Subject: Wind-up swimming frog for the bath

Hello,

We sell bath toys under our own brand and have them made under contract. For next year we want a wind-up frog that lies on its back in the water, belly up, and swims by kicking both legs. It is for children from three years. No batteries. We plan 300,000 a year.

It has to fit our display box, which is 135 x 80 x 55 mm inside, legs in any position. Please keep it under 50 g. In the water the face and the white belly should stay clear of the surface and the feet should stay under it. If it is put in on its side, it should roll onto its back by itself. One winding should give at least 10 seconds of swimming.

A small child must be able to wind it with the fingertips. Children will wind too far, hold the legs, push them and twist the winder the wrong way, and none of that may break it. The winder must stand 0.05 N·m either way.

Our safety tests are a drop from 1.38 m, a 70 N pull on the winder and on a leg, and 136 N pressed on the face. Nothing that fits the small-parts cylinder, 31.7 mm across, may come off.

It lives in warm, soapy water and is then left wet. It must not rust, and the water should run out by itself. The body is green, with white belly, mouth and eyes, and the white must not chip or rub off.

Our maker moulds plastics and rubber, die-casts, stamps, and runs printing and assembly lines. Its suppliers cover springs, turned and headed metal parts, foams, packaging and standard fasteners.

Kind regards,
Product manager, bath toys

---

**What the bath and the child ask**

The box leaves about 130 mm of length and 75 mm of width, so the works must fit a torso about 45 mm wide. Running loads are tiny; the child's are not. The cases that size the pieces are 70 N on winder or leg, 136 N on the face, the drop, and a hand on the feet. I take 10 N sideways on each flipper, 37 mm from its hip: 2 x 10 x 37 = 740 N·mm.

**A flooded body with foam inside**

A sealed hull would float without help, but it needs seals at the winder and both hips. At the running torque the hips share about 4 N·mm (worked below). A ring that drags with only 1 N at 3 mm radius takes 3 N·mm at each hip, so seals would stall the frog.

The body therefore floods. ABS is barely heavier than water, so the foam has to carry the steel, the acetal and what stands above the surface. One float of expanded polystyrene lies under face and belly, the other under the motor and in the tail. The motor sits low, toward the back, which keeps the belly up. Three 2.5 mm holes in the back drain the shells.

**A spring on an upright axis**

The legs swing in the plane of the body, so the crank must turn about an upright axis. A spring lying across the body would need a crown wheel. With the spring upright too, plain spur gears do, and the winder comes out of the back, away from face and belly.

The spring is stainless 301 strip, 4 x 0.15 mm and 516 mm long, in a chamber 17.2 mm across. Five turns bring it to 18 N·mm, a bending stress of 18 x 6 / (4 x 0.15²) = 1,200 MPa, which needs hard spring strip. On a 16 mm knob, that is 18 / 16 = 1.1 N at each of two fingers.

A fixed outer end would let a child wind the spring solid and break something. Instead the end is rolled and sits in one of six notches in the chamber wall. At an estimated 24 to 28 N·mm it clicks on to a later notch.

A sprung acetal pawl between winding shaft and main gear slips during winding and drives when the spring unwinds. Twisted backward with the legs held, it is solid, and pawl and gear teeth bear an estimated 0.2 N·m.

**Sixty kicks from five turns**

Twelve to one in a single stage, with an 8-tooth pinion of module 0.5, needs a 96-tooth wheel 48 mm across, wider than the torso. Two stages, 32:8 and 27:9, give the same ratio with wheels under 17 mm. Five turns make 60 kicks.

At a mean 11 N·mm the compound gear gets 11 / 4 = 2.8 N·mm and the crank 11 / 12 = 0.9, before friction. The crank pin runs at 3.2 mm radius, so it pushes with 0.29 N. On the closing stroke it acts up to 14.5 mm from the hip and gives 4.2 N·mm for both legs. At 400 rpm the flippers then move at about 0.34 m/s, and drag asks some 0.7 N·mm of each leg. The opening stroke is quicker, about 0.6 m/s, and would ask 2.3 N·mm of each leg where the pin gives 2.3 for both. The crank slows there. Water sets the speed, and I add no governor.

**One crank for two legs**

A crank for each leg would need another geared shaft, set in phase. Connecting rods would add loose pieces. Here the crank pin runs in a slot in the right leg's lever, and a second slot in that lever takes a pin on the left leg's arm. Both legs close together. The right swings 33 degrees, the left 36. The closing kick has 213 degrees of the crank's turn and the larger share of the spring's work.

The ends of the hip openings are stops. The crank pin has 0.4 mm of play in its slot, so a leg pushed outward or inward at the end of its stroke meets the shell first. Pushed back from there, with the crank at dead centre, it loads the pin. The left leg's 370 N·mm reach the right lever as about 490, because their pin and slot stand aslant there, and 860 N·mm over 10.9 mm is 79 N. I size for 75 N, about 9.5 N on each flipper. The 2.8 mm acetal pin sees 75 x 1.4 / 2.16 = 49 MPa. The 2 mm steel shaft, held by 68 N at its lower bearing, sees 68 x 5.65 / 0.785 = 489 MPa below its journal, which cold-worked 304 bears. In the roof of the ABS gear case alone, the shaft's upper bearing would take about 149 N on 2.8 x 1.15 mm, or 46 MPa. That is about the yield of ABS. A boss on the roof therefore makes the bearing 0.5 mm longer, and 143 N on 2.8 x 1.65 mm give 31 MPa. The crank's hub is 3.5 mm long to leave room for the boss, and grips a thicker seat, 2.2 mm, to make up for it. Tighter still is the right leg's lever: the free rail beside its crank slot spans 7.4 mm. With a plain taper it would be 1.7 x 2 mm at its inner end and see about 75 x 7.4 / 8 / 0.96 = 72 MPa, past the yield. The lever is therefore 1 mm wider on that side, and the rail, 3 x 2 mm, would see 75 x 7.4 / 8 / 3 = 23 MPa. Both sums take the rail as clamped at each end, but its outer end hangs on the slimmer rail across the slot, which gives. The pin presses 3.24 mm from the inner end, which without help would see 75 x 3.24 / 3 = 81 MPa. I estimate that the other rail takes off a third, which leaves 54 MPa, still past the yield. The free rail must be made wider yet before release, and the push on the flippers then tested.

**Nothing to pull off**

The knob fits the small-parts cylinder, so a press fit alone won't do. The shaft's hollow end is rolled over it. A 70 N pull bears on a rim of 3.5 mm², 20 MPa in the ABS, then goes through a collar on the shaft, the arbor and the spring case into the back shell.

The toy also stands and lands on its knob. A ring on the back, 0.4 mm from the knob's rim, takes the push once 0.3 mm of end play and 0.1 mm of flex are used up, so that most of it bypasses the gear case.

Paint on belly, mouth and eyes would wear. White ABS inserts, 1.1 mm thick, lie flush in recesses, pegged and solvent-cemented, with no edge to grip.

The legs turn on 3.6 mm pins of the back shell. A pull at the seam's level, 2.4 mm above the pin's root, gives 70 x 2.4 / 4.58 = 37 MPa with no help from above. Sockets in the belly shell hold the pins' tips and keep the legs down.

**How the pieces are made**

At 300,000 a year, steel moulds suit every plastic piece. Shells, legs, knob, inserts and motor case are ABS, with 1.5 mm walls in the shells and 1.2 to 1.4 mm in the motor. Gears, pawl and crank are acetal, which slides well on steel and ABS. Each needs one straight opening direction, and the deep ones need draft, so the thighs are hollowed from the back and the legs' parting line steps up to the levers. Both shafts are cold-headed from 304 wire, with knurled seats for the pressed hubs. The floats are moulded foam. Four stainless tapping screws, 2.3 x 8, are bought. There are no cables or hoses.

**Putting it together**

The motor is a stack built from above: spring case, spring, partition, winding shaft with pawl, main gear, output shaft with pinion, compound gear, gear case. It is greased and heat-staked shut, then the crank is pressed on. The tail float goes into the back shell, then the motor, and the knob is pressed and riveted from below. The left leg drops on its pin, then the right leg over both driving pins. The belly shell, with inserts and float in place, closes the body, and the screws go in from the back in deep wells. The staked motor is not meant for repair.

**Check against the brief**

- Box, 135 x 80 x 55 mm: met. 121 mm with the feet closed, 70.4 over the elbows, 45.9 from knob to face.
- Under 50 g: to be tested. I estimate 40 g.
- Face and belly clear, feet under: to be tested. I expect the tail 5 degrees down and the flippers 6 mm under.
- Rolling onto its back: to be tested. From its side it should; turned right over, it may stay belly down.
- 10 seconds: to be tested. At a steady 400 rpm the 60 kicks would take only 9; with the slower opening strokes and the spring running down I estimate 12. That isn't shown yet: the closing strokes have up to 4.2 N·mm, before friction, against about 1.4 of drag, and may run faster than 400 rpm. The time of a whole kick must be worked out before release; if it is under 10 / 60 = 0.17 s, the flippers must grow. Let go in air, it runs down much faster.
- Swimming: to be tested, since at a steady crank speed the opening stroke is the quicker one. If it cancels the kick, the flippers must be made to give way on that stroke.
- Fingertip winding: met, 1.1 N a finger at five turns, plus the click's small drag.
- Overwinding: to be tested for wear of the notches.
- 0.05 N·m on the winder: to be tested. Forward the spring slips first; backward I estimate 0.2 N·m for pawl and main gear, and nothing limits a stronger twist.
- Held or pushed legs: not met yet. A held leg only stalls the motor. 10 N on each flipper, pushed back from the end of the stroke, should bring the gear case's bearing to 33 MPa, under the yield of ABS, but the lever's rail to about 57, past it.
- 70 N on the knob: met along the shaft, 20 MPa at the rim; a sideways pull is to be tested.
- 70 N on a leg: to be tested. The hollow thigh lies about 8 mm off the line of pull and bends.
- 136 N on the face: to be tested. The gear case's roof should get about 33 N and yield at 55 N.
- Drop from 1.38 m and small parts: to be tested.
- No rust: met, all metal is stainless.
- Draining: the shells have their three holes, though the tail float lies over one of them with a 0.5 mm gap; the gear room has only its running gaps and empties slowly. To be tested; if water stays, the partition needs a drain hole and the tail float a channel.
- White that stays: met, it is solid ABS.
- 300,000 a year: met by moulding and heading.

design.py (build123d, millimetres) builds the pieces and their assembly, and ends with product, the parts list, where each made piece names the folder of its shop programs. Its other words: bodies: what moves as one, the first standing still; joins: how the copies of a body hold; joints: a tree, each at 0 in the pose drawn; flexible: thin and springy; stops: copies that meet at the end of a range; loops: pins that close a linkage; couples: gears, screws, belts and cables; followers: pushed along until they touch; springs: their two ends; order: each copy with the way it comes from, and how far; show: about six seconds of the product at work; set: formed after fitting; along: threaded on before the wire is fixed; limbs: a latch, tab or flap that bends as part of its piece; yearly: how many are made in a year; spec: the ratings, loads, sizes and flows of such a product; drives: what moves each axis; balances: it walks, flies, swims or balances; tolerances: datums, sizes and fits that matter, by piece. Part 1 of 2:

FILE: design.py
"""Wind-up swimming frog: a bath toy that lies belly up and kicks both legs by clockwork."""
from functools import cache
from math import acos, asin, atan2, copysign, cos, degrees, hypot, pi, radians, sin, sqrt, tan

from build123d import *


# x runs toward the head from the middle of the belly; heights count from the seam of the shells.
# Left is +y, as seen from the tail with the belly up; outlines are given for that side.

# Body
WALL, DRAFT, CORE_DRAFT = 1.5, 1, 0.6
TORSO = ((-22.5, 0), (-19.6, 11.9), (-11.4, 20.2), (-1.9, 22.4), (7.6, 21.1), (18, 16.5), (26.1, 8.5), (28.4, 0))
HEAD = ((13.8, 0), (15.2, 10.4), (19.1, 20.2), (26.1, 27.9), (35.5, 30.8), (45.5, 27.7), (53.4, 19.9), (58, 10.4), (59.6, 0))
TORSO_H, HEAD_H = 14.7, 17.5
BACK_H = 21  # depth of the torso's back
SKIN_LEAN = 0.03  # the domes' axes lie this share of their height past the seam, for draft
EYE_AT, EYE_R, EYE_H, EYE_EDGE = (54.6, 21.7), 11.2, 4.2, 2.8
ARM = ((5.8, 12.3, 0), (8.5, 38.5, 4.7), (22.4, 29.8, 1.4), (35.1, 29.8, 0), (35.1, 12.3, 0),
       (19.3, 12.3, 0), (19.3, 26.2, 1.7), (14.5, 27.7, 0.8), (14.5, 12.3, 0))  # x, y, corner radius
HAND = ((18.9, 13.3, 0), (18.9, 26.5, 3.8), (21.8, 30.2, 3.8), (34.1, 30.2, 0), (34.1, 13.3, 0))
ARM_H, HAND_H, ARM_EDGE = 3.4, 3.8, 2.3
LIP_H, SKIRT, LIP_PLAY = 0.8, 0.8, 0.1
NOSTRIL_AT, NOSTRIL_TURN, NOSTRIL_Z, NOSTRIL_RADII = (42.1, 4.4), 60, 16.9, (2.2, 1.4, 1.1)
NOSTRIL_SLOPE = (-5, 14)
GROOVE_W, GROOVE_DEPTH = 0.4, 0.3
FLANK_SPOTS = (((-1.5, 15.7), (-0.5, 14.5), (1.9, 14.4), (4.6, 14), (5.5, 15.3), (4.4, 18), (1.9, 19.1), (-0.6, 18)),
               ((-6.2, 17.8), (-4.2, 16), (-2.7, 17), (-2, 18.9), (-3.3, 19.7), (-5.2, 19.1)),
               ((-9.6, 13.6), (-8.3, 12.9), (-6.3, 14.3), (-7.2, 16.1), (-8.8, 15.4)))

# White inserts, flush in recesses
INSERT_GAP = 0.4
INSERT_T, RECESS_WALL = 1.1, 1.2
PATCH_X, PATCH_RADII = 0.3, (14.4, 12.5)
SMILE = ((33.7, 0), (32.3, 9.5), (29.7, 19), (29.5, 23.7), (30.2, 27.5), (32.8, 32.2))
CHIN_X, MOUTH_Z = 10, 4
WHITE_R, WHITE_TURN, LID_R, LID_FROM_EYE = 7.6, 36.5, 43, 2.5
PEG_D, PEG_PLAY = 2, 0.1
PATCH_PEGS, MOUTH_PEGS, WHITE_PEG = ((-5, 0), (9, 0)), ((27, 8), (27, -8)), (2.5, 0)

# Screws, from the back
SCREW_D, SCREW_L, SCREW_HEAD_D, SCREW_HEAD_H = 2.3, 8, 4.4, 1.9
HEAD_SCREWS, TORSO_SCREWS = ((37, 19), (37, -19)), ((-6, 17.1), (-6, -17.1))
BOSS_D, PILOT_D = 4.6, 1.85
BRACE_T, BRACE_Z = 1, 3.6  # the rib across the head in each shell
WELL_D, WELL_WALL, WELL_FLOOR, SCREW_HOLE_D = 4.9, 0.95, 2.4, 2.7
DRAINS, DRAIN_D = ((-3, 0), (30, 0), (44, 0)), 2.5

# Gear train: 32:8 and 27:9 step the spring's speed up twelve times.
# As drawn, with all bearing play taken up, the contact ratios stay over 1.
MODULE, PRESSURE_ANGLE, SHIFT, ROOT_FLARE = 0.5, 20, 0.4, 0.14
MAIN_TEETH, FIRST_TEETH, WHEEL_TEETH, SECOND_TEETH = 32, 8, 27, 9
PINION_ADDENDUM, WHEEL_ADDENDUM, PINION_THINNING, WHEEL_THINNING = 0.6, 0.35, 0.05, 0.1
PINION_ROOT_R = {FIRST_TEETH: 1.5, SECOND_TEETH: 1.75}
ARBOR_AT, CRANK_AT = (9, 0), (-2, 0)

# Fits
PLAY, END_PLAY, GATE_ROOM = 0.2, 0.15, 0.3  # running fit, room at each thrust face, and more over a gate
BEARING_PLAY, MOTOR_BAND = 0.08, 0.065  # the motor's journals, and what its moulds hold either way on bores and journals
PRESS = 0.02  # on the plain size, 1% of strain; the knurls' crests stand 0.05 proud and carry the torque
LEAD_IN, LEAD_IN_ANGLE = 0.35, 30  # at the mouth of a bore
FOAM_PRESS = 0.5

# Motor case
CASE_Z, FLOOR_T, PLATE_T, CHAMBER_H, GEAR_ROOM_H = -13, 1.2, 1.2, 4.4, 5.8
CHAMBER_R, DRUM_R, DRUM_EDGE, GEAR_ROOM_RADII = 8.6, 10, 0.7, (8.8, 7.5, 3.3)
NOTCHES, NOTCH_W, NOTCH_LIP_R = 6, 3.6, 0.35  # in the drum's wall, for the spring's rolled end
RELIEF_W, RELIEF_H = 2.4, 0.5  # across the drum's rim, under the compound gear's journal
EAR_FROM_ARBOR, EAR_TURNS, EAR_D, EAR_H = 11.4, (120, -60), 4.2, 2.2
CASE_PIN_D, CASE_PIN_DOWN, CASE_PIN_PLAY, PIN_PLAY, STAKE_D, STAKE_H = 2, 1.6, 0.05, 0.2, 3.4, 1
CRADLE_SLOT_W = 1.5  # opens each of the cradle's sockets toward the drum, where no wall fits
REST_AT, REST_D, THRUST_D, FOOTSTEP_D, FOOTSTEP_H, CORNER_R = (-3, -9), 2.2, 3.8, 4.2, 0.6, 0.35

# Mainspring: 516 mm of strip, drawn wound by two turns. Five turns give 18 N mm and 60 kicks.
# Its tail is left nearly straight, so it presses its rolled end into a notch of the drum even when the coils are solid.
# That is the slip clutch: at 5.7 turns and 24 to 28 N mm, greased or dry, the roll clicks on to a later notch, and about five turns stay wound.
STRIP_T, STRIP_W, HOOK_R, INNER_HOOK_L, ROLL_TURN = 0.15, 4, 0.7, 0.4, 300
STRIP_EDGE = 0.02  # bought deburred, so that it doesn't shave the case's floor and the partition
INNER_COIL_R, COIL_STEP, HALF_TURNS = 3.4, 0.19, 27  # a quarter turn more lies on the drum's wall
TAIL_TURN, TAIL_FREE_R = 60, 36
SOLID_STRAIN, HUGGING = 0.0066, 2  # its strain when wound solid, and the half turns that stay round the arbor
ARBOR_R, SNAIL_X, SNAIL_TURN, NOSE_H = 3.3, 2.15, 190, 1.2

# Click. Pushed hard, the arms lean on the ratchet's teeth, and bear 0.2 N m as the main gear's teeth do.
RATCHET_TEETH, RATCHET_ROOT_R, RATCHET_TIP_R = 12, 6.1, 5.6
PAWL_H, PAWL_HUB_R, PAWL_R, PAWL_T, PAWL_TIP_R = 1.7, 3, 5.5, 1.2, 6
PAWL_ROOT_TURN, PAWL_TIP_TURN, PAWL_BARB_TURN, PAWL_SPOKE_W = 168, 50, 22, 1.4
PAWL_BOX_X, PAWL_BOX_Y, PAWL_HINGE_TURN = (-4.6, 4.6), (3.1, 6.2), 139  # the part of an arm that bends

# Shafts, wheels and crank
SHAFT_D, SHAFT_CHAMFER, SHAFT_PROUD, SHAFT_COLLAR_D, SHAFT_COLLAR_H = 2.5, 0.3, 0.8, 3.8, 0.8
KNOB_SEAT_D, RIVET_D, RIVET_T, RIVET_BORE_D, RIVET_BORE_L = 2, 2.9, 0.35, 1.3, 1  # the winding shaft's lower end
OUTPUT_D, OUTPUT_JOURNAL_D, CRANK_SEAT_D = 2, 2.8, 2.2
MAIN_GEAR_H, GEAR_HUB_D, WHEEL_H, WHEEL_GAP, JOURNAL_D, COLLAR_D, PINION_HUB_D = 2.9, 5.2, 1.7, 0.6, 1.8, 3.1, 4.4
MAIN_TEETH_H, MAIN_WEB_D = 2.5, 14  # the teeth end below the web, and pass under the output pinion's
MOULDED_JOURNAL_D = JOURNAL_D - MOTOR_BAND  # its whole band lies under the nominal size, like the steel shafts'
CRANK_R, CRANK_HUB_H, CRANK_HUB_R, CRANK_T, CRANK_END_R, CRANK_PIN_D = 3.2, 3.5, 2.5, 2.6, 1.8, 2.8
CRANK_BOSS_H = 0.5  # on the gear case's roof, under the crank
KNOB_D, KNOB_H, KNOB_GAP, KNOB_HUB_D, KNOB_RIBS, KNOB_RIB_D, KNOB_EDGE = 16, 7, 0.4, 5.4, 18, 1.4, 1
KNOB_PILOT_L, KNOB_RECESS_D, KNOB_RECESS_H = 1, 4, 0.9
SHAFT_HOLE_D, SHAFT_BOSS_D, KNOB_REST_T = 3.1, 5.2, 1.2

HIP_AT, HIP_PIN_D, HUB_D, HUB_Z, HUB_H = (-10, 8), 3.6, 6.4, -2.4, 9.9
PAST_MID = 4  # the legs stand this far inward of mid-stroke
THIGH = (((-12.6, 2.9), (-5.5, 12.4), 4.6), ((-13.8, 3.8), (-8.3, 13.8), 4.6), ((-15.1, 4.5), (-11.2, 15), 4.6),
         ((-17.6, 5.4), (-17.5, 16.8), 4.6), ((-20.1, 5), (-23.3, 14.7), 4.1), ((-21.9, 3.4), (-26.5, 9), 3.1),
         ((-23.1, 1.6), (-27.3, 5.5), 2.6), ((-24.1, -0.5), (-27.8, 2.4), 2.1))  # inner edge, outer edge, half height
THIGH_CORE = (((-12.7, 5.5), (-7.9, 11.7), 3.1), ((-14.7, 6.4), (-12.1, 13.3), 3.1), ((-17.6, 7.3), (-17.5, 15), 3),
              ((-20.6, 6.8), (-22.6, 13), 2.6), ((-22.9, 4.8), (-25.2, 8), 1.7), ((-24.1, 2.7), (-25.6, 4.5), 1))
THIGH_SPOTS = (((-15.6, 10.4), (-14.8, 8.6), (-13.1, 8.1), (-11.3, 9.5), (-12.1, 11.7), (-14.3, 12.5)),
               ((-20.2, 11), (-19.6, 9.6), (-18.3, 9.5), (-17.6, 10.6), (-18.3, 12), (-19.6, 12.4)))
HEEL_AT, FOOT_TURN, FOOT_FULLNESS = (-22.4, -1.5), 153.5, 2.6
FOOT = ((0, 0.5, 1), (0.6, 0.9, 2), (2, 1.2, 2.8), (5, 1.4, 3.7), (9.5, 1.5, 4.6), (14, 1.6, 5.5), (18, 1.6, 5.7),
        (21, 1.5, 5), (23, 1.2, 3.7), (24, 0.9, 2.3), (24.4, 0.5, 1.1))  # from the heel, half thickness, half height
ANKLE_AT, ANKLE_RADII = (4.2, -0.8, 0), (3.4, 1.3, 2.9)
FURROW_AT, FURROW_RADII, FURROW_FAN = (16, -2, 1.6), (7.8, 1, 1.5), 3
TONGUE_TURN, TONGUE_T, TONGUE = 141, 3.6, ((0, 2.9), (4.4, 2.9), (10, 4.6), (12.8, 4.8), (12.8, -5.2), (10, -5.2), (4.4, -2.9), (0, -2.9))  # thickness and inner end
RAMP_FROM, RAMP_TO, RAMP_T, LEVER_T, LEVER_GAP, LEVER_R, SLOT_OVERRUN = 2.6, 4.4, 1.9, 2, 0.4, 3.6, 0.5
CRANK_SLOT_PLAY = 0.4  # so that a leg pushed by hand reaches its stop before it loads the crank
RAIL_SIDE = 1  # the lever is this much wider along the free side of its crank slot, where a pushed leg bends it
LINK_PIN_D, LINK_END_R, LINK_EYE_R, PIN_PROUD = 3, 2.4, 3.3, 0.3
HIP_GAP_H, STOP_ROOM, SHUT_OFF = 2.3, 0.02, 5  # the openings' height, and their ends
POST_RIB_L, POST_RIB_T, SOCKET_D, HIP_PIN_TOP = 5.6, 0.9, 5.6, 9.2

# Floats, under the face and in the tail. Flooded, the frog lies 5 degrees tail down, its white belly clear of the water and its flippers 6 mm under.
FLOAT_INSET, FLOAT_ROOM, LEVER_BAY_Z, MOTOR_BAY_Z = 2.7, 0.7, 8.4, 2.6
FLOAT_FROM, FLOAT_TO, BAY_DRAFT = -2.2, 53, 3.5
TAIL_FLOAT_INSET, TAIL_FLOAT_STEP = 2, -7.2
TAIL_FLOAT = ((5.8, 9.9), (3.3, 9.9), (3.3, 22), (-7.2, 22), (-7.2, 7.4), (-24, 8.8), (-24, -8.8), (-7.2, -7.4), (-7.2, -22), (5.8, -22))  # its plan


def polar(r, angle, about=(0, 0)):
    return about[0] + r * cos(radians(angle)), about[1] + r * sin(radians(angle))


def bearing(a, b):
    return degrees(atan2(b[1] - a[1], b[0] - a[0]))


def apart(a, b):
    return hypot(b[0] - a[0], b[1] - a[1])


def other_side(p):
    return p[0], -p[1]


def hip_pin_d(z):
    return HIP_PIN_D - 2 * (z - HUB_Z) * tan(radians(CORE_DRAFT))


def ray_to_circle(start, angle, centre, r):
    """How far a ray runs until it first meets a circle."""
    d, off = apart(start, centre), radians(angle - bearing(start, centre))
    return d * cos(off) - sqrt(r ** 2 - (d * sin(off)) ** 2)


# Levels
KNOB_Z = -BACK_H - KNOB_GAP
SEAM = KNOB_H - KNOB_Z  # over the floor
CHAMBER_Z = CASE_Z + FLOOR_T
DECK_Z = CHAMBER_Z + CHAMBER_H
GEAR_Z = DECK_Z + PLATE_T + END_PLAY
ROOF_Z = DECK_Z + PLATE_T + GEAR_ROOM_H
TOP_Z = ROOF_Z + PLATE_T
GEAR_H = GEAR_ROOM_H - 2 * END_PLAY
HUB_TOP = HUB_Z + HUB_H
LEVER_Z = HUB_TOP - LEVER_T
LINK_ARM_Z = LEVER_Z - LEVER_GAP - LEVER_T
CRANK_Z = LEVER_Z - LEVER_GAP - CRANK_HUB_H
RIVET_Z = KNOB_Z - KNOB_H + KNOB_RECESS_H
SPRING_Z = CHAMBER_Z + (CHAMBER_H - STRIP_W) / 2

# Levels in the gear train, from the underside of the pawl's arms
ARBOR_FOOT = CHAMBER_Z + FOOTSTEP_H + END_PLAY - GEAR_Z
COLLAR_TOP = PAWL_H + GATE_ROOM
PAWL_SEAT = COLLAR_TOP - SHAFT_COLLAR_H
WHEEL_Z = MAIN_GEAR_H + WHEEL_GAP
PINION_Z = MAIN_GEAR_H + WHEEL_GAP / 2
GATED_H = GEAR_H - GATE_ROOM

# Axes and linkage. The crank turns clockwise seen from the belly, and drives the right leg:
# so the closing kick gets the longer arc of its turn, 213 degrees, and the larger share of the spring's work.
FIRST_STAGE, SECOND_STAGE = MODULE * (MAIN_TEETH + FIRST_TEETH) / 2, MODULE * (WHEEL_TEETH + SECOND_TEETH) / 2
SPAN = apart(ARBOR_AT, CRANK_AT)
COMPOUND_AT = polar(FIRST_STAGE, 180 + degrees(acos((FIRST_STAGE ** 2 + SPAN ** 2 - SECOND_STAGE ** 2) / (2 * FIRST_STAGE * SPAN))), ARBOR_AT)
AXES = (ARBOR_AT, COMPOUND_AT, CRANK_AT)
EARS = tuple(polar(EAR_FROM_ARBOR, turn, ARBOR_AT) for turn in EAR_TURNS)
SCREWS = (*HEAD_SCREWS, *TORSO_SCREWS)
HIPS = LEFT_HIP, RIGHT_HIP = HIP_AT, other_side(HIP_AT)
CRANK_REACH = apart(RIGHT_HIP, CRANK_AT)
HALF_SWING = degrees(asin(CRANK_R / CRANK_REACH))
CRANK_SLOT_TURN = bearing(RIGHT_HIP, CRANK_AT) - PAST_MID
CRANK_PIN_AT = polar(ray_to_circle(RIGHT_HIP, CRANK_SLOT_TURN, CRANK_AT, CRANK_R), CRANK_SLOT_TURN, RIGHT_HIP)
LINK_R, LINK_SLOT_TURN = HIP_AT[1], 90 - PAST_MID
LINK_PIN_AT, *LINK_PIN_ENDS = (polar(ray_to_circle(RIGHT_HIP, turn, LEFT_HIP, LINK_R), turn, RIGHT_HIP)
                               for turn in (LINK_SLOT_TURN, 90 + HALF_SWING, 90 - HALF_SWING))
RIGHT_RANGE = [-HALF_SWING - PAST_MID, HALF_SWING - PAST_MID]  # spread, closed
LEFT_RANGE = [bearing(LEFT_HIP, end) - bearing(LEFT_HIP, LINK_PIN_AT) for end in LINK_PIN_ENDS]
FLIPPER_AT = polar(FURROW_AT[0], FOOT_TURN, (HIP_AT[0] + HEEL_AT[0], HIP_AT[1] + HEEL_AT[1]))
PULL_TURN = bearing(HIP_AT, FLIPPER_AT)
*COILS, LAST_COIL_R = [INNER_COIL_R + COIL_STEP * k for k in range(HALF_TURNS + 1)]
ROLL_AT = (COIL_STEP, LAST_COIL_R + HOOK_R)  # from the arbor
LEAD_IN_W = LEAD_IN * tan(radians(LEAD_IN_ANGLE))
UP = (Align.CENTER, Align.CENTER, Align.MIN)
DOWN = (Align.CENTER, Align.CENTER, Align.MAX)
FAR = 30  # past any skin


# ---- Shared forms

def peg(d, z0, z1, at=(0, 0), draft=0):
    """A round pin or hole, d across at z0, that widens toward z1 by its draft."""
    way, grow = Plane((*at, z0), z_dir=(0, 0, z1 - z0)), abs(z1 - z0) * tan(radians(draft))
    return Solid.make_cone(d / 2, d / 2 + grow, abs(z1 - z0), way) if draft else Solid.make_cylinder(d / 2, abs(z1 - z0), way)


def pin(d, z0, z1, at=(0, 0), lead=0.3, draft=0):
    """A pin from z0 to z1, with a lead-in at z1."""
    length = abs(z1 - z0)
    tip = d / 2 - length * tan(radians(draft))
    with BuildPart() as part:
        with BuildSketch(Plane.XZ):
            Polygon((0, 0), (d / 2, 0), (tip, length - lead), (tip - lead, length), (0, length), align=None)
        revolve(axis=Axis.Z)
    return Plane((*at, z0), z_dir=(0, 0, z1 - z0)) * part.part


def bore(d, z0, z1, at=(0, 0), draft=0):
    """A hole from z0 to z1, with a lead-in at z0."""
    length = abs(z1 - z0)
    end = d / 2 + length * tan(radians(draft))
    with BuildPart() as part:
        with BuildSketch(Plane.XZ):
            Polygon((0, 0), (d / 2 + LEAD_IN_W, 0), (d / 2, LEAD_IN), (end, length), (0, length), align=None)
        revolve(axis=Axis.Z)
    return Plane((*at, z0), z_dir=(0, 0, z1 - z0)) * part.part


def turned(profile):
    """A round piece from its outline of (radius, z)."""
    with BuildPart() as part:
        with BuildSketch(Plane.XZ):
            Polygon(*profile, align=None)
        revolve(axis=Axis.Z)
    return part.part


def prism(sketch, z0, z1, draft=0):
    """A sketch drawn from z0 to z1, narrowing by its draft."""
    with BuildPart() as part:
        extrude(Pos(0, 0, z0) * sketch, abs(z1 - z0), dir=(0, 0, z1 - z0), taper=draft)
    return part.part


def rounded(solid, end, r=CORNER_R):
    """The solid with its lowest (0) or highest (-1) face rounded off."""
    return solid.fillet(r, solid.faces().sort_by(Axis.Z)[end].edges())


def ellipsoid(radii):
    with BuildPart() as part:
        Sphere(1, rotation=(0, 90, 0))
        scale(by=tuple(radii), about=(0, 0, 0))
    return part.part


def belt(*circles):
    """The outline drawn taut round circles (centre, radius), listed anticlockwise."""
    pairs = list(zip(circles, (*circles[1:], circles[0])))
    normals = [bearing(a, b) - degrees(acos((ra - rb) / apart(a, b))) for (a, ra), (b, rb) in pairs]
    with BuildSketch() as sketch:
        with BuildLine():
            for ((a, ra), (b, rb)), leave, arrive in zip(pairs, normals, (normals[-1], *normals)):
                CenterArc(a, ra, arrive, (leave - arrive) % 360)
                Line(polar(ra, leave, a), polar(rb, leave, b))
        make_face()
    return sketch.sketch


def spot_ring(points):
    """The outline groove of one spot."""
    middle = sum((Vector(p) for p in points), Vector()) / len(points)
    with BuildSketch() as ring:
        for grow, mode in ((GROOVE_W / 2, Mode.ADD), (-GROOVE_W / 2, Mode.SUBTRACT)):
            with BuildLine():
                Spline([Vector(p) + (Vector(p) - middle).normalized() * grow for p in points], periodic=True)
            make_face(mode=mode)
    return ring.sketch


def both_sides(shape):
    return [shape, shape.mirror(Plane.XZ)]


# ---- The body's skin

def egg(plan, inset):
    """The left half of the torso's or head's outline, drawn in by inset."""
    x0, x1, half = plan[0][0], plan[-1][0], max(y for _, y in plan)
    points = [(x + inset * (x0 + x1 - 2 * x) / (x1 - x0), y * (1 - inset / half)) for x, y in plan]
    with BuildSketch() as sketch:
        with BuildLine():
            Spline(points, tangents=((0, 1), (0, -1)), tangent_scalars=(1, 1))
            Line(points[-1], points[0])
        make_face()
    return sketch.sketch


@cache
def dome(plan, height, inset=0, sunk=None):
    """Half an egg over the plan, inset under the skin, its axis sunk past the seam."""
    sunk = sunk or SKIN_LEAN * height
    with BuildPart() as part:
        revolve(egg(plan, inset), Axis.X, 180)
        scale(by=(1, 1, (height - inset + sunk) / (max(y for _, y in plan) - inset)), about=(0, 0, 0))
    return Pos(0, 0, -sunk) * part.part


def eye_outline(inset):
    with BuildSketch() as sketch:
        with Locations(Pos(*EYE_AT) * Rot(0, 0, WHITE_TURN + 180)):
            Circle(EYE_R - inset)
    return sketch.sketch


def arm_outline(inset, corners=ARM):
    with BuildSketch() as sketch:
        Polygon(*[corner[:2] for corner in reversed(corners)], align=None)
        for x, y, r in corners:
            if r:
                fillet(sketch.vertices().sort_by_distance((x, y, 0))[0], r)
        if inset:
            offset(amount=-inset, kind=Kind.INTERSECTION)
    return sketch.sketch


def pad(outline, height, edge):
    """An eye or an arm: flat on top, with a rounded edge."""
    with BuildPart() as part:
        add(prism(outline, -LIP_H - LIP_PLAY, height))
        fillet(part.faces().sort_by(Axis.Z)[-1].edges(), edge)
    return part.part


def seam_outline(inset):
    with BuildSketch() as sketch:
        add([egg(TORSO, inset), egg(HEAD, inset), eye_outline(inset), arm_outline(inset)])
        mirror(about=Plane.XZ)
    return sketch.sketch


def skin(torso, head):
    """One side of the body, solid, from the seam up."""
    with BuildPart() as part:
        add(torso)
        add(head)
        add(both_sides(pad(eye_outline(0), EYE_H, EYE_EDGE)))
        add(both_sides(pad(arm_outline(0), ARM_H, ARM_EDGE)))
        add(both_sides(pad(arm_outline(0, HAND), HAND_H, ARM_EDGE)))
        Box(6 * FAR, 6 * FAR, FAR, align=DOWN, mode=Mode.SUBTRACT)
    return part.part


def hollow(torso, head, eye_ceiling):
    """The room inside one side of the body; it reaches past the lip."""
    with BuildPart() as part:
        add(torso)
        add(head)
        add(both_sides(pad(eye_outline(WALL), eye_ceiling, EYE_EDGE - WALL)))
        add(both_sides(pad(arm_outline(WALL), ARM_H - WALL, ARM_EDGE - WALL)))
    return part.part


def lining(plan, height, inset=WALL):
    return dome(plan, height, inset, LIP_H + LIP_PLAY)


def hip_gap(swing):
    """The belly's half of the opening that a left leg swings in. Its ends are the hip's stops: the tongue's edges meet them."""
    inner, outer = ([*edge, (FAR, edge[-1][1])] for edge in (TONGUE[1:4], TONGUE[6:3:-1]))
    spread, closed = (TONGUE_TURN + turn for turn in swing)
    start = -LIP_H - PLAY
    with BuildSketch() as fan:
        Polygon(*(polar(hypot(*p), turn + bearing((0, 0), p), HIP_AT) for turn, edge in ((spread, outer), (closed, inner[::-1])) for p in edge), align=None)
        offset(amount=STOP_ROOM + (TONGUE_T / 2 - start) * tan(radians(SHUT_OFF)), kind=Kind.INTERSECTION)
    return prism(fan.sketch, start, HIP_GAP_H, SHUT_OFF)


def hip_gaps():
    return [hip_gap(LEFT_RANGE), hip_gap(RIGHT_RANGE).mirror(Plane.XZ)]


# ---- Belly shell and its inserts

def patch_outline(grow=0):
    with BuildSketch() as sketch:
        with Locations((PATCH_X, 0)):
            Ellipse(PATCH_RADII[0] + grow, PATCH_RADII[1] + grow)
    return sketch.sketch


def mouth_outline(grow=0):
    smile = [(x + grow, y) for x, y in (*map(other_side, SMILE[:0:-1]), *SMILE)]
    with BuildSketch() as sketch:
        with BuildLine():
            Spline(smile)
            Polyline(smile[-1], (CHIN_X, smile[-1][1]), (CHIN_X, smile[0][1]), smile[0])
        make_face()
    return sketch.sketch


def white_outline(grow=0):
    with BuildSketch() as sketch:
        with Locations(Rot(0, 0, 180)):
            Circle(WHITE_R + grow)
            with Locations((LID_FROM_EYE + LID_R, 0)):
                Circle(LID_R - grow, mode=Mode.SUBTRACT)
    return sketch.sketch


EYE_PLACES = (Pos(*EYE_AT) * Rot(0, 0, WHITE_TURN), Pos(*other_side(EYE_AT)) * Rot(0, 0, -WHITE_TURN))
WHITE_PEGS = tuple(tuple((place * Pos(*WHITE_PEG)).position)[:2] for place in EYE_PLACES)


def nostrils(grow=0):
    place = Pos(*NOSTRIL_AT, NOSTRIL_Z) * Rot(*NOSTRIL_SLOPE, 0) * Rot(0, 0, NOSTRIL_TURN)
    return both_sides(place * ellipsoid([r + grow for r in NOSTRIL_RADII]))


def sunk_in(body, outline, floor, z=0):
    """A dome with a recess of that outline, down to the smaller dome floor."""
    with BuildPart() as part:
        add(body)
        add(prism(outline, z, FAR) - floor, mode=Mode.SUBTRACT)
    return part.part


@cache
def belly_skin():
    torso = sunk_in(dome(TORSO, TORSO_H), patch_outline(INSERT_GAP), dome(TORSO, TORSO_H, INSERT_T))
    spots = Sketch([face for spot in FLANK_SPOTS for ring in both_sides(spot_ring(spot)) for face in ring.faces()])
    torso = sunk_in(torso, spots, dome(TORSO, TORSO_H, GROOVE_DEPTH))
    head = sunk_in(dome(HEAD, HEAD_H), mouth_outline(INSERT_GAP), dome(HEAD, HEAD_H, INSERT_T), MOUTH_Z)
    with BuildPart() as part:
        add(skin(torso, head))
        add([place * prism(white_outline(INSERT_GAP), EYE_H - INSERT_T, FAR) for place in EYE_PLACES], mode=Mode.SUBTRACT)
        add(nostrils(), mode=Mode.SUBTRACT)
    return part.part


def brace(play=0, end_z=LIP_H + LIP_PLAY):
    """A rib across the head: it ties the two screws' bosses to each other and to the wall, against a crushing foot."""
    x, y = HEAD_SCREWS[0]
    spans = ((0, 2 * y, BRACE_Z), *((side * (y + FAR / 2), FAR, end_z) for side in (1, -1)))  # middle, length, lower edge
    with BuildPart() as part:
        for middle, length, z in spans:
            with BuildSketch(Plane((x, middle, z - play))):
                Rectangle(BRACE_T + 2 * play, length)
            extrude(amount=FAR, taper=-CORE_DRAFT)
    return part.part


@cache
def belly_room():
    """The inside of the belly shell: the wall steps in under each recess, and the bosses stand in it."""
    under = INSERT_T + RECESS_WALL
    torso = sunk_in(lining(TORSO, TORSO_H), patch_outline(INSERT_GAP + RECESS_WALL), dome(TORSO, TORSO_H, under))
    head = sunk_in(lining(HEAD, HEAD_H), mouth_outline(INSERT_GAP + RECESS_WALL), dome(HEAD, HEAD_H, under), MOUTH_Z - RECESS_WALL)
    with BuildPart() as part:
        add(hollow(torso, head, EYE_H - under))
        add(prism(seam_outline(SKIRT), -LIP_H, LIP_H + LIP_PLAY))  # rebate for the lip
        add(nostrils(RECESS_WALL), mode=Mode.SUBTRACT)
        add(brace() - [peg(BOSS_D - WALL, 0, FAR, at) for at in HEAD_SCREWS], mode=Mode.SUBTRACT)
        add([peg(BOSS_D, 0, FAR, at, CORE_DRAFT) - peg(PILOT_D, 0, FAR, at, -CORE_DRAFT) for at in SCREWS], mode=Mode.SUBTRACT)  # bosses, cored to the wall
        socket_z = HUB_TOP + 2 * END_PLAY  # sockets over the hip pins
        add([peg(SOCKET_D, socket_z, FAR, at, DRAFT) for at in HIPS], mode=Mode.SUBTRACT)
        add([bore(hip_pin_d(socket_z) + PLAY, socket_z, HIP_PIN_TOP + 2 * END_PLAY, at) for at in HIPS])
        add([peg(REST_D, TOP_Z + STAKE_H + END_PLAY, FAR, at, CORE_DRAFT) for at in EARS], mode=Mode.SUBTRACT)  # posts that keep the motor down
    return part.part


def make_belly_shell():
    with BuildPart() as part:
        add(belly_skin())
        add(belly_room(), mode=Mode.SUBTRACT)
        add(hip_gaps(), mode=Mode.SUBTRACT)
        add([peg(PEG_D + PEG_PLAY, 0, FAR, at) for at in (*PATCH_PEGS, *MOUTH_PEGS, *WHITE_PEGS)], mode=Mode.SUBTRACT)
    return part.part


def insert_pegs(plan, height, places):
    """Pegs from inside an insert's wall through the floor of its recess."""
    tops = [dome(plan, height).find_intersection_points(Axis((*at, FAR), (0, 0, -1)))[0][0].Z for at in places]
    return [pin(PEG_D, top - 0.7 * INSERT_T, top - INSERT_T - RECESS_WALL - 0.3, at) for at, top in zip(places, tops)]


def patch_blank():
    return prism(patch_outline(), 0, FAR) & dome(TORSO, TORSO_H)


def make_belly_patch():
    with BuildPart() as part:
        add(patch_blank())
        add(dome(TORSO, TORSO_H, INSERT_T), mode=Mode.SUBTRACT)
        add(insert_pegs(TORSO, TORSO_H, PATCH_PEGS))
    return part.part


def mouth_blank():
    return prism(mouth_outline(), MOUTH_Z + PEG_PLAY, FAR) & dome(HEAD, HEAD_H)


def mouth_bed():
    """What the mouth band lies on: the floor of its recess, and the neck."""
    return [dome(HEAD, HEAD_H, INSERT_T), dome(TORSO, TORSO_H, -PEG_PLAY)]


def make_mouth_band():
    with BuildPart() as part:
        add(mouth_blank())
        for bed in mouth_bed():
            add(bed, mode=Mode.SUBTRACT)
        add(insert_pegs(HEAD, HEAD_H, MOUTH_PEGS))
    return part.part


def make_eye_white():
    with BuildPart() as part:
        extrude(white_outline(), INSERT_T)
        add(pin(PEG_D, 0, -RECESS_WALL - 0.3, WHITE_PEG))
    return part.part


# ---- Back shell

@cache
def back_skin():
    return skin(dome(TORSO, BACK_H), dome(HEAD, HEAD_H)).mirror(Plane.XY)


def lip():
    return prism(seam_outline(SKIRT + LIP_PLAY), 0, LIP_H)


def hip_post(at):
    """A hip pin on a ribbed post. One rib runs on to the wall, and takes a pull on the leg."""
    turn = copysign(PULL_TURN, at[1])
    with BuildPart() as part:
        add(peg(HIP_PIN_D, HUB_Z, -FAR, at, CORE_DRAFT))
        for length, way in ((POST_RIB_L, turn + 90), (FAR / 2, turn)):
            with BuildSketch(Plane.XY.offset(HUB_Z)):
                with Locations(polar((length - POST_RIB_L) / 2, way, at)):
                    Rectangle(length, POST_RIB_T, way)
            extrude(amount=FAR, dir=(0, 0, -1), taper=-CORE_DRAFT)
        add(pin(HIP_PIN_D, HUB_Z, HIP_PIN_TOP, at, 0.4, CORE_DRAFT))
    return part.part


@cache
def back_fittings():
    """What stands inside the back shell: screw wells, hip posts, the motor's cradle and the head's rib."""
    ear_z = DECK_Z - EAR_H
    wells = [peg(WELL_D + 2 * WELL_WALL, 0, -FAR, at, CORE_DRAFT) for at in SCREWS]
    cradle = [peg(EAR_D, ear_z, -FAR, at, DRAFT) - bore(CASE_PIN_D + PIN_PLAY, ear_z, -FAR, at, -CORE_DRAFT)
              - peg(2 * DRUM_R + PLAY, ear_z, CASE_Z - PLAY, ARBOR_AT, -DRAFT)
              - prism(belt((at, CRADLE_SLOT_W / 2), (ARBOR_AT, CRADLE_SLOT_W / 2)), ear_z, CASE_Z - PLAY, CORE_DRAFT) for at in EARS]
    shaft_boss = peg(SHAFT_BOSS_D, CASE_Z - END_PLAY, -FAR, ARBOR_AT, DRAFT)  # backs the spring case when the knob is pulled
    return [*wells, *map(hip_post, HIPS), *cradle, shaft_boss, brace().mirror(Plane.XY), peg(REST_D, DECK_Z - END_PLAY, -FAR, REST_AT, CORE_DRAFT)]


@cache
def back_hollow():
    return hollow(lining(TORSO, BACK_H), lining(HEAD, HEAD_H), EYE_H - WALL).mirror(Plane.XY)


def back_wells():
    """The screws' wells and their holes, which are formed from outside."""
    return [peg(WELL_D, -WELL_FLOOR, -FAR, at, CORE_DRAFT) + peg(SCREW_HOLE_D, 0, -WELL_FLOOR, at) for at in SCREWS]


def back_holes():
    return [bore(SHAFT_HOLE_D, CASE_Z - END_PLAY, -FAR, ARBOR_AT), *(peg(DRAIN_D, CASE_Z, -FAR, at) for at in DRAINS)]


def hip_post_tops():
    return [hip_post(at) & peg(FAR, 0, FAR, at) for at in HIPS]


def knob_rest():
    """A ring on the back, under the knob's rim."""
    d = KNOB_D - KNOB_RIB_D
    return peg(d, -BACK_H, CASE_Z, ARBOR_AT, DRAFT) - peg(d - 2 * KNOB_REST_T, -BACK_H, CASE_Z, ARBOR_AT, -DRAFT)


def make_back_shell():
    with BuildPart() as part:
        add(back_skin())
        add(lip())
        add(knob_rest())
        add(back_hollow() - back_fittings(), mode=Mode.SUBTRACT)
        add([gap.mirror(Plane.XY) for gap in hip_gaps()], mode=Mode.SUBTRACT)
        add(hip_post_tops())
        add([*back_wells(), *back_holes()], mode=Mode.SUBTRACT)
    return part.part


# ---- Legs

def across(inner, outer, lean=0):
    """The upright plane through a limb's two edges; its x points down."""
    a, b = Vector(inner), Vector(outer)
    return Plane(Plane((a + b) / 2, x_dir=(0, 0, -1), z_dir=(b - a).cross(Vector(0, 0, 1))).location * Rot(0, lean, 0))


@cache
def thigh():
    with BuildPart() as part:
        for inner, outer, high in THIGH:
            with BuildSketch(across(inner, outer)):
                add(oval(high, apart(inner, outer) / 2))
        loft()
        root = across(*THIGH[0][:2])
        with BuildSketch(Plane(root.origin, x_dir=root.z_dir, z_dir=root.y_dir)):  # draft on the root's face
            slope = FAR * tan(radians(2 * DRAFT))
            Polygon((-0.05, 0), (-slope, -FAR), (FAR, -FAR), (FAR, FAR), (-slope, FAR), align=None)
        extrude(amount=FAR, both=True, mode=Mode.SUBTRACT)
    return part.part


def oval(a, b, fullness=2):
    """A section 2a long in x and 2b in y; a fullness of 2 is an ellipse."""
    turns = [2 * pi * k / 16 for k in range(16)]
    reach = [(abs(cos(t)) ** fullness + abs(sin(t)) ** fullness) ** (-1 / fullness) for t in turns]
    points = [(a * r * cos(t), b * r * sin(t)) for t, r in zip(turns, reach)]
    return Face(Wire([Edge.make_spline(points, periodic=True, parameters=list(range(17)))]))


@cache
def thigh_core():
    """The hollow in the thigh, open to the back."""
    with BuildPart() as part:
        for k, (inner, outer, high) in enumerate(THIGH_CORE):
            lean = DRAFT * (2 * k / (len(THIGH_CORE) - 1) - 1)
            half, deep = apart(inner, outer) / 2, THIGH[0][2] + 1
            flare = deep * tan(radians(2 * DRAFT))
            with BuildSketch(across(inner, outer, lean)):
                with BuildLine():
                    Polyline((0, half), (deep, half + flare), (deep, -half - flare), (0, -half))
                    Spline((0, -half), (-0.75 * high, -0.64 * half), (-high, 0), (-0.75 * high, 0.64 * half), (0, half),
                           tangents=((-deep, flare), (deep, flare)))
                make_face()
        loft()
    return part.part


FOOT_PLACE = Pos(*HEEL_AT) * Rot(0, 0, FOOT_TURN)


@cache
def flipper():
    with BuildPart() as part:
        for along, thick, high in FOOT:
            with BuildSketch(across((along, -thick), (along, thick))):
                add(oval(high, thick, FOOT_FULLNESS))
        loft()
        add(Pos(*ANKLE_AT) * ellipsoid(ANKLE_RADII))
        furrow = Pos(*FURROW_AT) * Rot(0, -FURROW_FAN, 0) * ellipsoid(FURROW_RADII)
        for toe_gap in (furrow, furrow.mirror(Plane.XY)):
            add(toe_gap, mode=Mode.SUBTRACT)
    return FOOT_PLACE * part.part


def tongue_path(level):
    """A leg's parting line, from the hub at its lever's level down to the seam."""
    return (0, level + LEVER_T / 2), (RAMP_FROM, level + LEVER_T / 2), (RAMP_TO, 0), (FAR, 0)


def leg_body(level):
    """The left leg with its hub; the tongue runs straight into the hub, and a ramp braces it up to the lever's level."""
    top, half = level + 0.7 * LEVER_T, TONGUE_T / 2
    with BuildPart() as tongue:
        with BuildSketch(Plane.XZ):
            Polygon((0, -half), (FAR, -half), (FAR, half), (RAMP_TO + RAMP_T / 2, half), (RAMP_FROM + RAMP_T / 2, top), (0, top), align=None)
        extrude(amount=FAR, both=True)
        with BuildSketch():
            Polygon(*TONGUE[::-1], align=None)
        extrude(amount=FAR, both=True, mode=Mode.INTERSECT)
    spots = Sketch([face for spot in THIGH_SPOTS for face in spot_ring(spot).faces()])
    with BuildPart() as part:
        add(sunk_in(thigh(), spots, Pos(0, 0, -GROOVE_DEPTH) * thigh()))
        add(flipper())
        add(Rot(0, 0, TONGUE_TURN) * tongue.part)
        add(thigh_core(), mode=Mode.SUBTRACT)
        add([peg(HUB_D, level + LEVER_T / 2, end, draft=-DRAFT) for end in (HUB_Z, HUB_TOP)])
    return part.part


def hip_bore(level):
    waist = level + LEVER_T / 2
    return [bore(hip_pin_d(HUB_Z) + PLAY, HUB_Z, waist, draft=-CORE_DRAFT), peg(hip_pin_d(waist) + PLAY, waist, HUB_TOP, draft=CORE_DRAFT)]


def slot(width, r0, r1, turn):
    return belt(*((polar(r, turn), width / 2) for r in (r0 - SLOT_OVERRUN, r1 + SLOT_OVERRUN)))


def free_rail(turn, about=(0, 0)):
    """Where the lever's outline is rounded along the free side of its crank slot, with the slot at turn."""
    return [polar(RAIL_SIDE, turn - 90, polar(r, turn, about)) for r in (CRANK_REACH - CRANK_R - SLOT_OVERRUN, CRANK_REACH + CRANK_R)]


def make_right_leg():
    """Its lever has two arms: one with a slot for the crank pin, one with a slot for the left leg's pin."""
    link_far = apart(RIGHT_HIP, LINK_PIN_ENDS[0])
    root = ((0, 0), HUB_D / 2 - 0.2)
    with BuildSketch() as lever:
        add(belt(root, *((at, LEVER_R) for at in free_rail(CRANK_SLOT_TURN)), (polar(CRANK_REACH + CRANK_R, CRANK_SLOT_TURN), LEVER_R)))
        add(belt(root, (polar(link_far, CRANK_SLOT_TURN), LINK_END_R), (polar(link_far, LINK_SLOT_TURN), LINK_EYE_R)))  # webbed to the first
        add(slot(CRANK_PIN_D + CRANK_SLOT_PLAY, CRANK_REACH - CRANK_R, CRANK_REACH + CRANK_R, CRANK_SLOT_TURN), mode=Mode.SUBTRACT)
        add(slot(LINK_PIN_D + PLAY, LINK_R, link_far, LINK_SLOT_TURN), mode=Mode.SUBTRACT)
    with BuildPart() as part:
        add(leg_body(LEVER_Z).mirror(Plane.XZ))
        add(prism(lever.sketch, LEVER_Z, HUB_TOP))
        add(hip_bore(LEVER_Z), mode=Mode.SUBTRACT)
    return part.part


def make_left_leg():
    """Its arm passes under the right leg's lever, and reaches up into it with a pin."""
    pin_at = polar(LINK_R, bearing(LEFT_HIP, LINK_PIN_AT))
    with BuildPart() as part:
        add(leg_body(LINK_ARM_Z))
        add(prism(belt(((0, 0), HUB_D / 2 - 0.2), (pin_at, LINK_END_R)), LINK_ARM_Z, LINK_ARM_Z + LEVER_T))
        add(pin(LINK_PIN_D, LINK_ARM_Z + LEVER_T, HUB_TOP + PIN_PROUD, pin_at))
        add(hip_bore(LINK_ARM_Z), mode=Mode.SUBTRACT)
    return part.part


# ---- Spring motor: the three case pieces stand on the frog's x and y

def spring_path():
    """The strip's middle line, from the hook on the arbor clockwise out to the roll in the wall."""
    edges = [Line((COILS[0] - HOOK_R - INNER_HOOK_L, HOOK_R), (COILS[0] - HOOK_R, HOOK_R), mode=Mode.PRIVATE).edge(),
             Edge.make_three_point_arc((COILS[0] - HOOK_R, HOOK_R), polar(HOOK_R, 45, (COILS[0] - HOOK_R, 0)), (COILS[0], 0))]
    x, side = COILS[0], 1
    for r in COILS:
        edges.append(Edge.make_three_point_arc((x, 0), (x - side * r, -side * r), (x - 2 * side * r, 0)))
        x, side = x - 2 * side * r, -side
    edges.append(Edge.make_three_point_arc(*(polar(LAST_COIL_R, turn, (COIL_STEP, 0)) for turn in (180, 135, 90))))
    edges.append(Edge.make_three_point_arc(*(polar(HOOK_R, turn - 90, ROLL_AT) for turn in (0, ROLL_TURN / 2, ROLL_TURN))))
    return Wire(edges)


def make_mainspring():
    path = spring_path()
    with BuildPart() as part:
        with BuildSketch(Plane(path @ 0 + Vector(0, 0, STRIP_W / 2), x_dir=(0, 0, 1), z_dir=path % 0)):
            RectangleRounded(STRIP_W, STRIP_T, STRIP_EDGE)
        sweep(path=path)
    return part.part


def spring_chamber():
    """The spring's room, with six notches through its wall. The roll lies against the side of one; their lips are rounded."""
    first = bearing((0, 0), ROLL_AT) - degrees(asin((NOTCH_W - 2 * HOOK_R - STRIP_T) / 2 / hypot(*ROLL_AT)))
    with BuildPart() as part:
        for z in (CHAMBER_Z, DECK_Z):
            draft = (z - CHAMBER_Z) * tan(radians(CORE_DRAFT))
            with BuildSketch(Plane((*ARBOR_AT, z))) as plan:
                Circle(CHAMBER_R + draft)
                with PolarLocations(CHAMBER_R, NOTCHES, start_angle=first):
                    Rectangle(DRUM_R / 2, NOTCH_W + 2 * draft)
                fillet([v for v in plan.vertices() if hypot(v.X, v.Y) < DRUM_R], NOTCH_LIP_R)
        loft(ruled=True)
    return part.part


def journal_relief():
    """A step in the drum's rim: the compound gear's journal clears it, so the gear stands on its shoulder and keeps its end play."""
    return prism(belt(*((at, RELIEF_W / 2) for at in (COMPOUND_AT, ARBOR_AT))), DECK_Z - RELIEF_H, DECK_Z, -SHUT_OFF)


def case_pin_d(z):
    return CASE_PIN_D - 2 * (z - DECK_Z) * tan(radians(CORE_DRAFT))


def spring_case_body():
    """The spring case, with its upper pins as far as the gear case's top."""
    with BuildPart() as part:
        add(rounded(peg(2 * DRUM_R, DECK_Z, CASE_Z, ARBOR_AT, -DRAFT), 0, DRUM_EDGE))
        add(spring_chamber(), mode=Mode.SUBTRACT)
        add(journal_relief(), mode=Mode.SUBTRACT)
        add([peg(EAR_D, DECK_Z, DECK_Z - EAR_H, at) for at in EARS])
        add([peg(CASE_PIN_D, DECK_Z, TOP_Z, at, -CORE_DRAFT) for at in EARS])
        add([pin(CASE_PIN_D, DECK_Z - EAR_H, DECK_Z - EAR_H - CASE_PIN_DOWN, at) for at in EARS])
        add(peg(FOOTSTEP_D, CHAMBER_Z, CHAMBER_Z + FOOTSTEP_H, ARBOR_AT))  # carries the arbor, and keeps the spring's eye out of the way of its nose
        add(bore(SHAFT_D + BEARING_PLAY, CHAMBER_Z + FOOTSTEP_H, CASE_Z, ARBOR_AT), mode=Mode.SUBTRACT)
    return part.part


def make_spring_case():
    """Its two upper pins locate the partition and the gear case, and are heat-staked over them."""
    with BuildPart() as part:
        add(spring_case_body())
        add([rounded(peg(STAKE_D, TOP_Z, TOP_Z + STAKE_H, at), -1) for at in EARS])
    return part.part


def gear_room(grow=0):
    return belt(*[(at, r + grow) for at, r in zip(AXES, GEAR_ROOM_RADII)][::-1])


def make_partition():
    top = DECK_Z + PLATE_T
    with BuildPart() as part:
        with BuildSketch(Plane.XY.offset(DECK_Z)):
            add(gear_room(PLATE_T))
            with Locations(*EARS):
                Circle(EAR_D / 2)
        extrude(amount=PLATE_T)
        add(peg(FOOTSTEP_D, top, top + FOOTSTEP_H, CRANK_AT))  # a longer bearing for the output shaft
        add([bore(CASE_PIN_D + CASE_PIN_PLAY, DECK_Z, top, at) for at in EARS], mode=Mode.SUBTRACT)
        add(bore(2 * (ARBOR_R + PLAY), top, DECK_Z, ARBOR_AT), mode=Mode.SUBTRACT)
        add(bore(JOURNAL_D + BEARING_PLAY, top, DECK_Z, COMPOUND_AT), mode=Mode.SUBTRACT)
        add(bore(OUTPUT_D + BEARING_PLAY, top + FOOTSTEP_H, DECK_Z, CRANK_AT), mode=Mode.SUBTRACT)
    return part.part


def make_gear_case():
    rim, ring_z = DECK_Z + PLATE_T, ROOF_Z - GATE_ROOM
    with BuildPart() as part:
        add(rounded(prism(gear_room(PLATE_T), rim, TOP_Z, DRAFT), -1))
        add([peg(EAR_D, rim, TOP_Z, at, -DRAFT) for at in EARS])
        add(peg(2 * CRANK_HUB_R, TOP_Z, TOP_Z + CRANK_BOSS_H, CRANK_AT))  # lengthens the output shaft's upper bearing
        add(rounded(prism(gear_room(), rim, ROOF_Z, DRAFT), -1), mode=Mode.SUBTRACT)
        add([peg(THRUST_D, ROOF_Z, ring_z, at) for at in (ARBOR_AT, CRANK_AT)])  # thrust rings over the main gear and the output pinion
        add([bore(case_pin_d(rim) + CASE_PIN_PLAY, rim, TOP_Z, at, -CORE_DRAFT) for at in EARS], mode=Mode.SUBTRACT)
        for at, d, mouth in zip(AXES, (SHAFT_D, JOURNAL_D, OUTPUT_JOURNAL_D), (ring_z, ROOF_Z, ring_z)):
            add(bore(d + BEARING_PLAY, mouth, TOP_Z + CRANK_BOSS_H, at), mode=Mode.SUBTRACT)
    return part.part


def toothed(teeth, turn):
    """An involute wheel with a tooth at turn. Pinions are shifted out, and their wheels in."""
    pitch_r, angle = MODULE * teeth / 2, radians(PRESSURE_ANGLE)
    if teeth in PINION_ROOT_R:
        shift, tip_r, root_r, thinning, flare = SHIFT, pitch_r + PINION_ADDENDUM, PINION_ROOT_R[teeth], PINION_THINNING, 0
    else:
        shift, tip_r, root_r, thinning, flare = -SHIFT, pitch_r + WHEEL_ADDENDUM, pitch_r - MODULE * (SHIFT + 1.25), WHEEL_THINNING, ROOT_FLARE
    base_r, thick = pitch_r * cos(angle), MODULE * (pi / 2 + 2 * shift * tan(angle)) - thinning

    def half(r):
        roll = acos(min(base_r / r, 1))
        return degrees(thick / (2 * pitch_r) + tan(angle) - angle - tan(roll) + roll)

    root = half(base_r) + degrees(flare / root_r)
    radii = [base_r + (tip_r - base_r) * k for k in (0, 0.5, 1)]
    with BuildSketch() as wheel:
        with BuildLine():
            for k in range(teeth):
                mid, step = turn + 360 * k / teeth, 360 / teeth
                for side in (-1, 1):
                    Line(polar(root_r, mid + side * root), polar(base_r, mid + side * half(base_r)))
                    ThreePointArc([polar(r, mid + side * half(r)) for r in radii])
                Line(polar(tip_r, mid - half(tip_r)), polar(tip_r, mid + half(tip_r)))
                Line(polar(root_r, mid + root), polar(root_r, mid + step - root))
        make_face()
    return wheel.sketch


def ratchet():
    """Inner teeth, with their steep faces against the pawl's tips."""
    turns = [PAWL_TIP_TURN - 1 + 360 * k / RATCHET_TEETH for k in range(RATCHET_TEETH)]
    with BuildSketch() as sketch:
        Polygon(*[polar(r, turn) for turn in turns for r in (RATCHET_TIP_R, RATCHET_ROOT_R)], align=None)
    return sketch.sketch


def make_main_gear():
    """Loose on the winding shaft, over the pawl; it rides on the shaft's collar."""
    with BuildPart() as part:
        extrude(toothed(MAIN_TEETH, bearing(ARBOR_AT, COMPOUND_AT)), MAIN_TEETH_H)
        add(peg(MAIN_WEB_D, MAIN_TEETH_H, MAIN_GEAR_H))
        add(peg(GEAR_HUB_D, MAIN_GEAR_H, GATED_H))
        extrude(ratchet(), COLLAR_TOP, mode=Mode.SUBTRACT)
        add(bore(SHAFT_D + BEARING_PLAY, COLLAR_TOP, GATED_H), mode=Mode.SUBTRACT)
    return part.part

def snail():
    """What is cut from the arbor: a step for the inner hook to pull on, and behind it a ramp that lifts the hook when the knob is turned backward."""
    bend, face = (COILS[0] - HOOK_R, 0), HOOK_R - STRIP_T / 2
    foot = (SNAIL_X, face)
    with BuildSketch() as sketch:
        with BuildLine():
            CenterArc(bend, face, 0, 90)
            Line((bend[0], face), foot)
            ThreePointArc(foot, polar((hypot(*foot) + ARBOR_R) / 2, (bearing((0, 0), foot) + SNAIL_TURN) / 2), polar(ARBOR_R, SNAIL_TURN))
            Polyline(polar(ARBOR_R, SNAIL_TURN), *(polar(2 * ARBOR_R, SNAIL_TURN * k / 3) for k in (3, 2, 1, 0)), (bend[0] + face, 0))
        make_face()
    return sketch.sketch


def make_pawl():
    """Two springy arms on the spring's arbor. They lie unbent between the teeth, so that they don't creep.
    The arbor's nose opens the spring's eye at any angle, and the hook drops behind the snail's step in the first turn."""
    barb = PAWL_TIP_TURN + PAWL_BARB_TURN
    with BuildSketch() as arm:
        with BuildLine():
            CenterArc((0, 0), PAWL_R, barb, PAWL_ROOT_TURN - barb)
            Line(polar(PAWL_R, PAWL_ROOT_TURN), polar(PAWL_R - PAWL_T, PAWL_ROOT_TURN))
            CenterArc((0, 0), PAWL_R - PAWL_T, PAWL_TIP_TURN, PAWL_ROOT_TURN - PAWL_TIP_TURN)
            Polyline(polar(PAWL_R - PAWL_T, PAWL_TIP_TURN), polar(PAWL_TIP_R, PAWL_TIP_TURN), polar(PAWL_R, barb))
        make_face()
        add(belt(((0, 0), PAWL_SPOKE_W), (polar(PAWL_R - PAWL_SPOKE_W / 2 - 0.03, PAWL_ROOT_TURN), PAWL_SPOKE_W / 2 + 0.05)))
    nose_z = ARBOR_FOOT + NOSE_H
    with BuildPart() as part:
        add(turned([(0, ARBOR_FOOT), (THRUST_D / 2, ARBOR_FOOT), (ARBOR_R + nose_z * tan(radians(CORE_DRAFT)), nose_z), (ARBOR_R, 0), (0, 0)]))
        add(prism(snail(), ARBOR_FOOT, DECK_Z - GEAR_Z), mode=Mode.SUBTRACT)
        add(peg(2 * PAWL_HUB_R, 0, PAWL_SEAT))
        for turn in (0, 180):
            extrude(Rot(0, 0, turn) * arm.sketch, PAWL_H)
        add(peg(SHAFT_COLLAR_D + PLAY, PAWL_SEAT, PAWL_H), mode=Mode.SUBTRACT)
        add(bore(SHAFT_D - PRESS, PAWL_SEAT, ARBOR_FOOT), mode=Mode.SUBTRACT)
    return part.part


def make_compound_gear():
    with BuildPart() as part:
        extrude(toothed(FIRST_TEETH, bearing(COMPOUND_AT, ARBOR_AT) + 180 / FIRST_TEETH), WHEEL_Z)
        add(prism(toothed(WHEEL_TEETH, bearing(COMPOUND_AT, CRANK_AT)), WHEEL_Z, WHEEL_Z + WHEEL_H))
        add(peg(COLLAR_D, WHEEL_Z + WHEEL_H, GEAR_H))
        add([pin(MOULDED_JOURNAL_D, 0, -PLATE_T - END_PLAY), pin(MOULDED_JOURNAL_D, GEAR_H, GEAR_H + END_PLAY + PLATE_T + SHAFT_CHAMFER)])
    return part.part


def make_output_pinion():
    """Its plain hub passes the main gear and takes the knurl; it is pressed on as far as the shaft's journal."""
    with BuildPart() as part:
        add(peg(PINION_HUB_D, FOOTSTEP_H, PINION_Z))
        add(prism(toothed(SECOND_TEETH, bearing(CRANK_AT, COMPOUND_AT) + 180 / SECOND_TEETH), PINION_Z, GATED_H))
        add(bore(OUTPUT_D - PRESS, GATED_H, FOOTSTEP_H), mode=Mode.SUBTRACT)
    return part.part


def make_crank():
    """Pressed on as far as the shaft's journal."""
    with BuildPart() as part:
        add(peg(2 * CRANK_HUB_R, CRANK_HUB_H - CRANK_T, 0, draft=-DRAFT))
        add(prism(belt(((0, 0), CRANK_HUB_R), ((CRANK_R, 0), CRANK_END_R)), CRANK_HUB_H - CRANK_T, CRANK_HUB_H))
        add(pin(CRANK_PIN_D, CRANK_HUB_H, HUB_TOP + PIN_PROUD - CRANK_Z, (CRANK_R, 0)))
        add(bore(CRANK_SEAT_D - PRESS, 0, CRANK_HUB_H), mode=Mode.SUBTRACT)
    return part.part


def winding_shaft_outline():
    """From the knob's seat up: a shoulder for the knob, a collar for the pawl, and a chamfered top."""
    r, c, collar_r = SHAFT_D / 2, SHAFT_CHAMFER, SHAFT_COLLAR_D / 2
    shoulder, collar, top = KNOB_Z - KNOB_PILOT_L, GEAR_Z + COLLAR_TOP, TOP_Z + SHAFT_PROUD
    return [(KNOB_SEAT_D / 2, shoulder - r + KNOB_SEAT_D / 2), (r, shoulder), (r, collar - SHAFT_COLLAR_H), (collar_r, collar - SHAFT_COLLAR_H), (collar_r, collar),
            (r, collar), (r, top - c), (r - c, top), (0, top)]


def make_winding_shaft():
    """Knurled under the knob and the pawl. Its hollow end is rolled over the knob, so a pull on the knob
    goes through rim, collar and arbor into the case and the back shell, and no friction fit holds it."""
    bore_r, rim_z, floor = RIVET_BORE_D / 2, RIVET_Z - RIVET_T, RIVET_Z + RIVET_BORE_L
    with BuildPart() as part:
        add(turned([(0, floor), (bore_r, floor), (bore_r, rim_z), (RIVET_D / 2, rim_z), (RIVET_D / 2, RIVET_Z), (KNOB_SEAT_D / 2, RIVET_Z), *winding_shaft_outline()]))
        fillet(part.faces().sort_by(Axis.Z)[0].edges(), 0.7 * RIVET_T)
    return part.part


def output_shaft_outline():
    r, c, journal_r, seat_r = OUTPUT_D / 2, SHAFT_CHAMFER, OUTPUT_JOURNAL_D / 2, CRANK_SEAT_D / 2
    foot, journal, top = DECK_Z + END_PLAY, GEAR_Z + GATED_H, CRANK_Z + CRANK_HUB_H
    return [(0, foot), (r - c, foot), (r, foot + c), (r, journal), (journal_r, journal), (journal_r, CRANK_Z), (seat_r, CRANK_Z), (seat_r, top - c), (seat_r - c, top), (0, top)]


def make_output_shaft():
    """Knurled under the pinion and the crank, which stop on the two ends of its journal. Its foot stands clear of the drum, for the press's anvil."""
    return turned(output_shaft_outline())


def make_knob():
    """A ribbed cup; z = 0 is its rim. The shaft's rolled end lies sunk in its face."""
    body_d, seat_z = KNOB_D - KNOB_RIB_D, KNOB_RECESS_H - KNOB_H
    seat_r, pilot_r, cone_z = (KNOB_SEAT_D - PRESS) / 2, (SHAFT_D + BEARING_PLAY) / 2, -KNOB_PILOT_L - SHAFT_D / 2
    with BuildPart() as part:
        add(peg(body_d, 0, -KNOB_H, draft=-DRAFT))
        fillet(part.edges().sort_by(Axis.Z)[0], KNOB_EDGE)
        with PolarLocations(body_d / 2, KNOB_RIBS, start_angle=180 / KNOB_RIBS):
            add(peg(KNOB_RIB_D, 0, KNOB_EDGE - KNOB_H + 0.2, draft=-DRAFT))
        add(peg(body_d - 2 * WALL, 0, WALL - KNOB_H, draft=-DRAFT), mode=Mode.SUBTRACT)
        add(peg(KNOB_HUB_D, 0, WALL - KNOB_H, draft=DRAFT))
        with BuildSketch(Plane.XZ):  # lead-in, pilot, the cone that stops on the shaft's shoulder, and the seat
            Polygon((0, 0), (0, seat_z), (seat_r, seat_z), (seat_r, cone_z + seat_r), (pilot_r, cone_z + pilot_r), (pilot_r, -LEAD_IN), (pilot_r + LEAD_IN_W, 0), align=None)
        revolve(axis=Axis.Z, mode=Mode.SUBTRACT)
        add(peg(KNOB_RECESS_D, seat_z, -KNOB_H, draft=3 * DRAFT), mode=Mode.SUBTRACT)
    return part.part
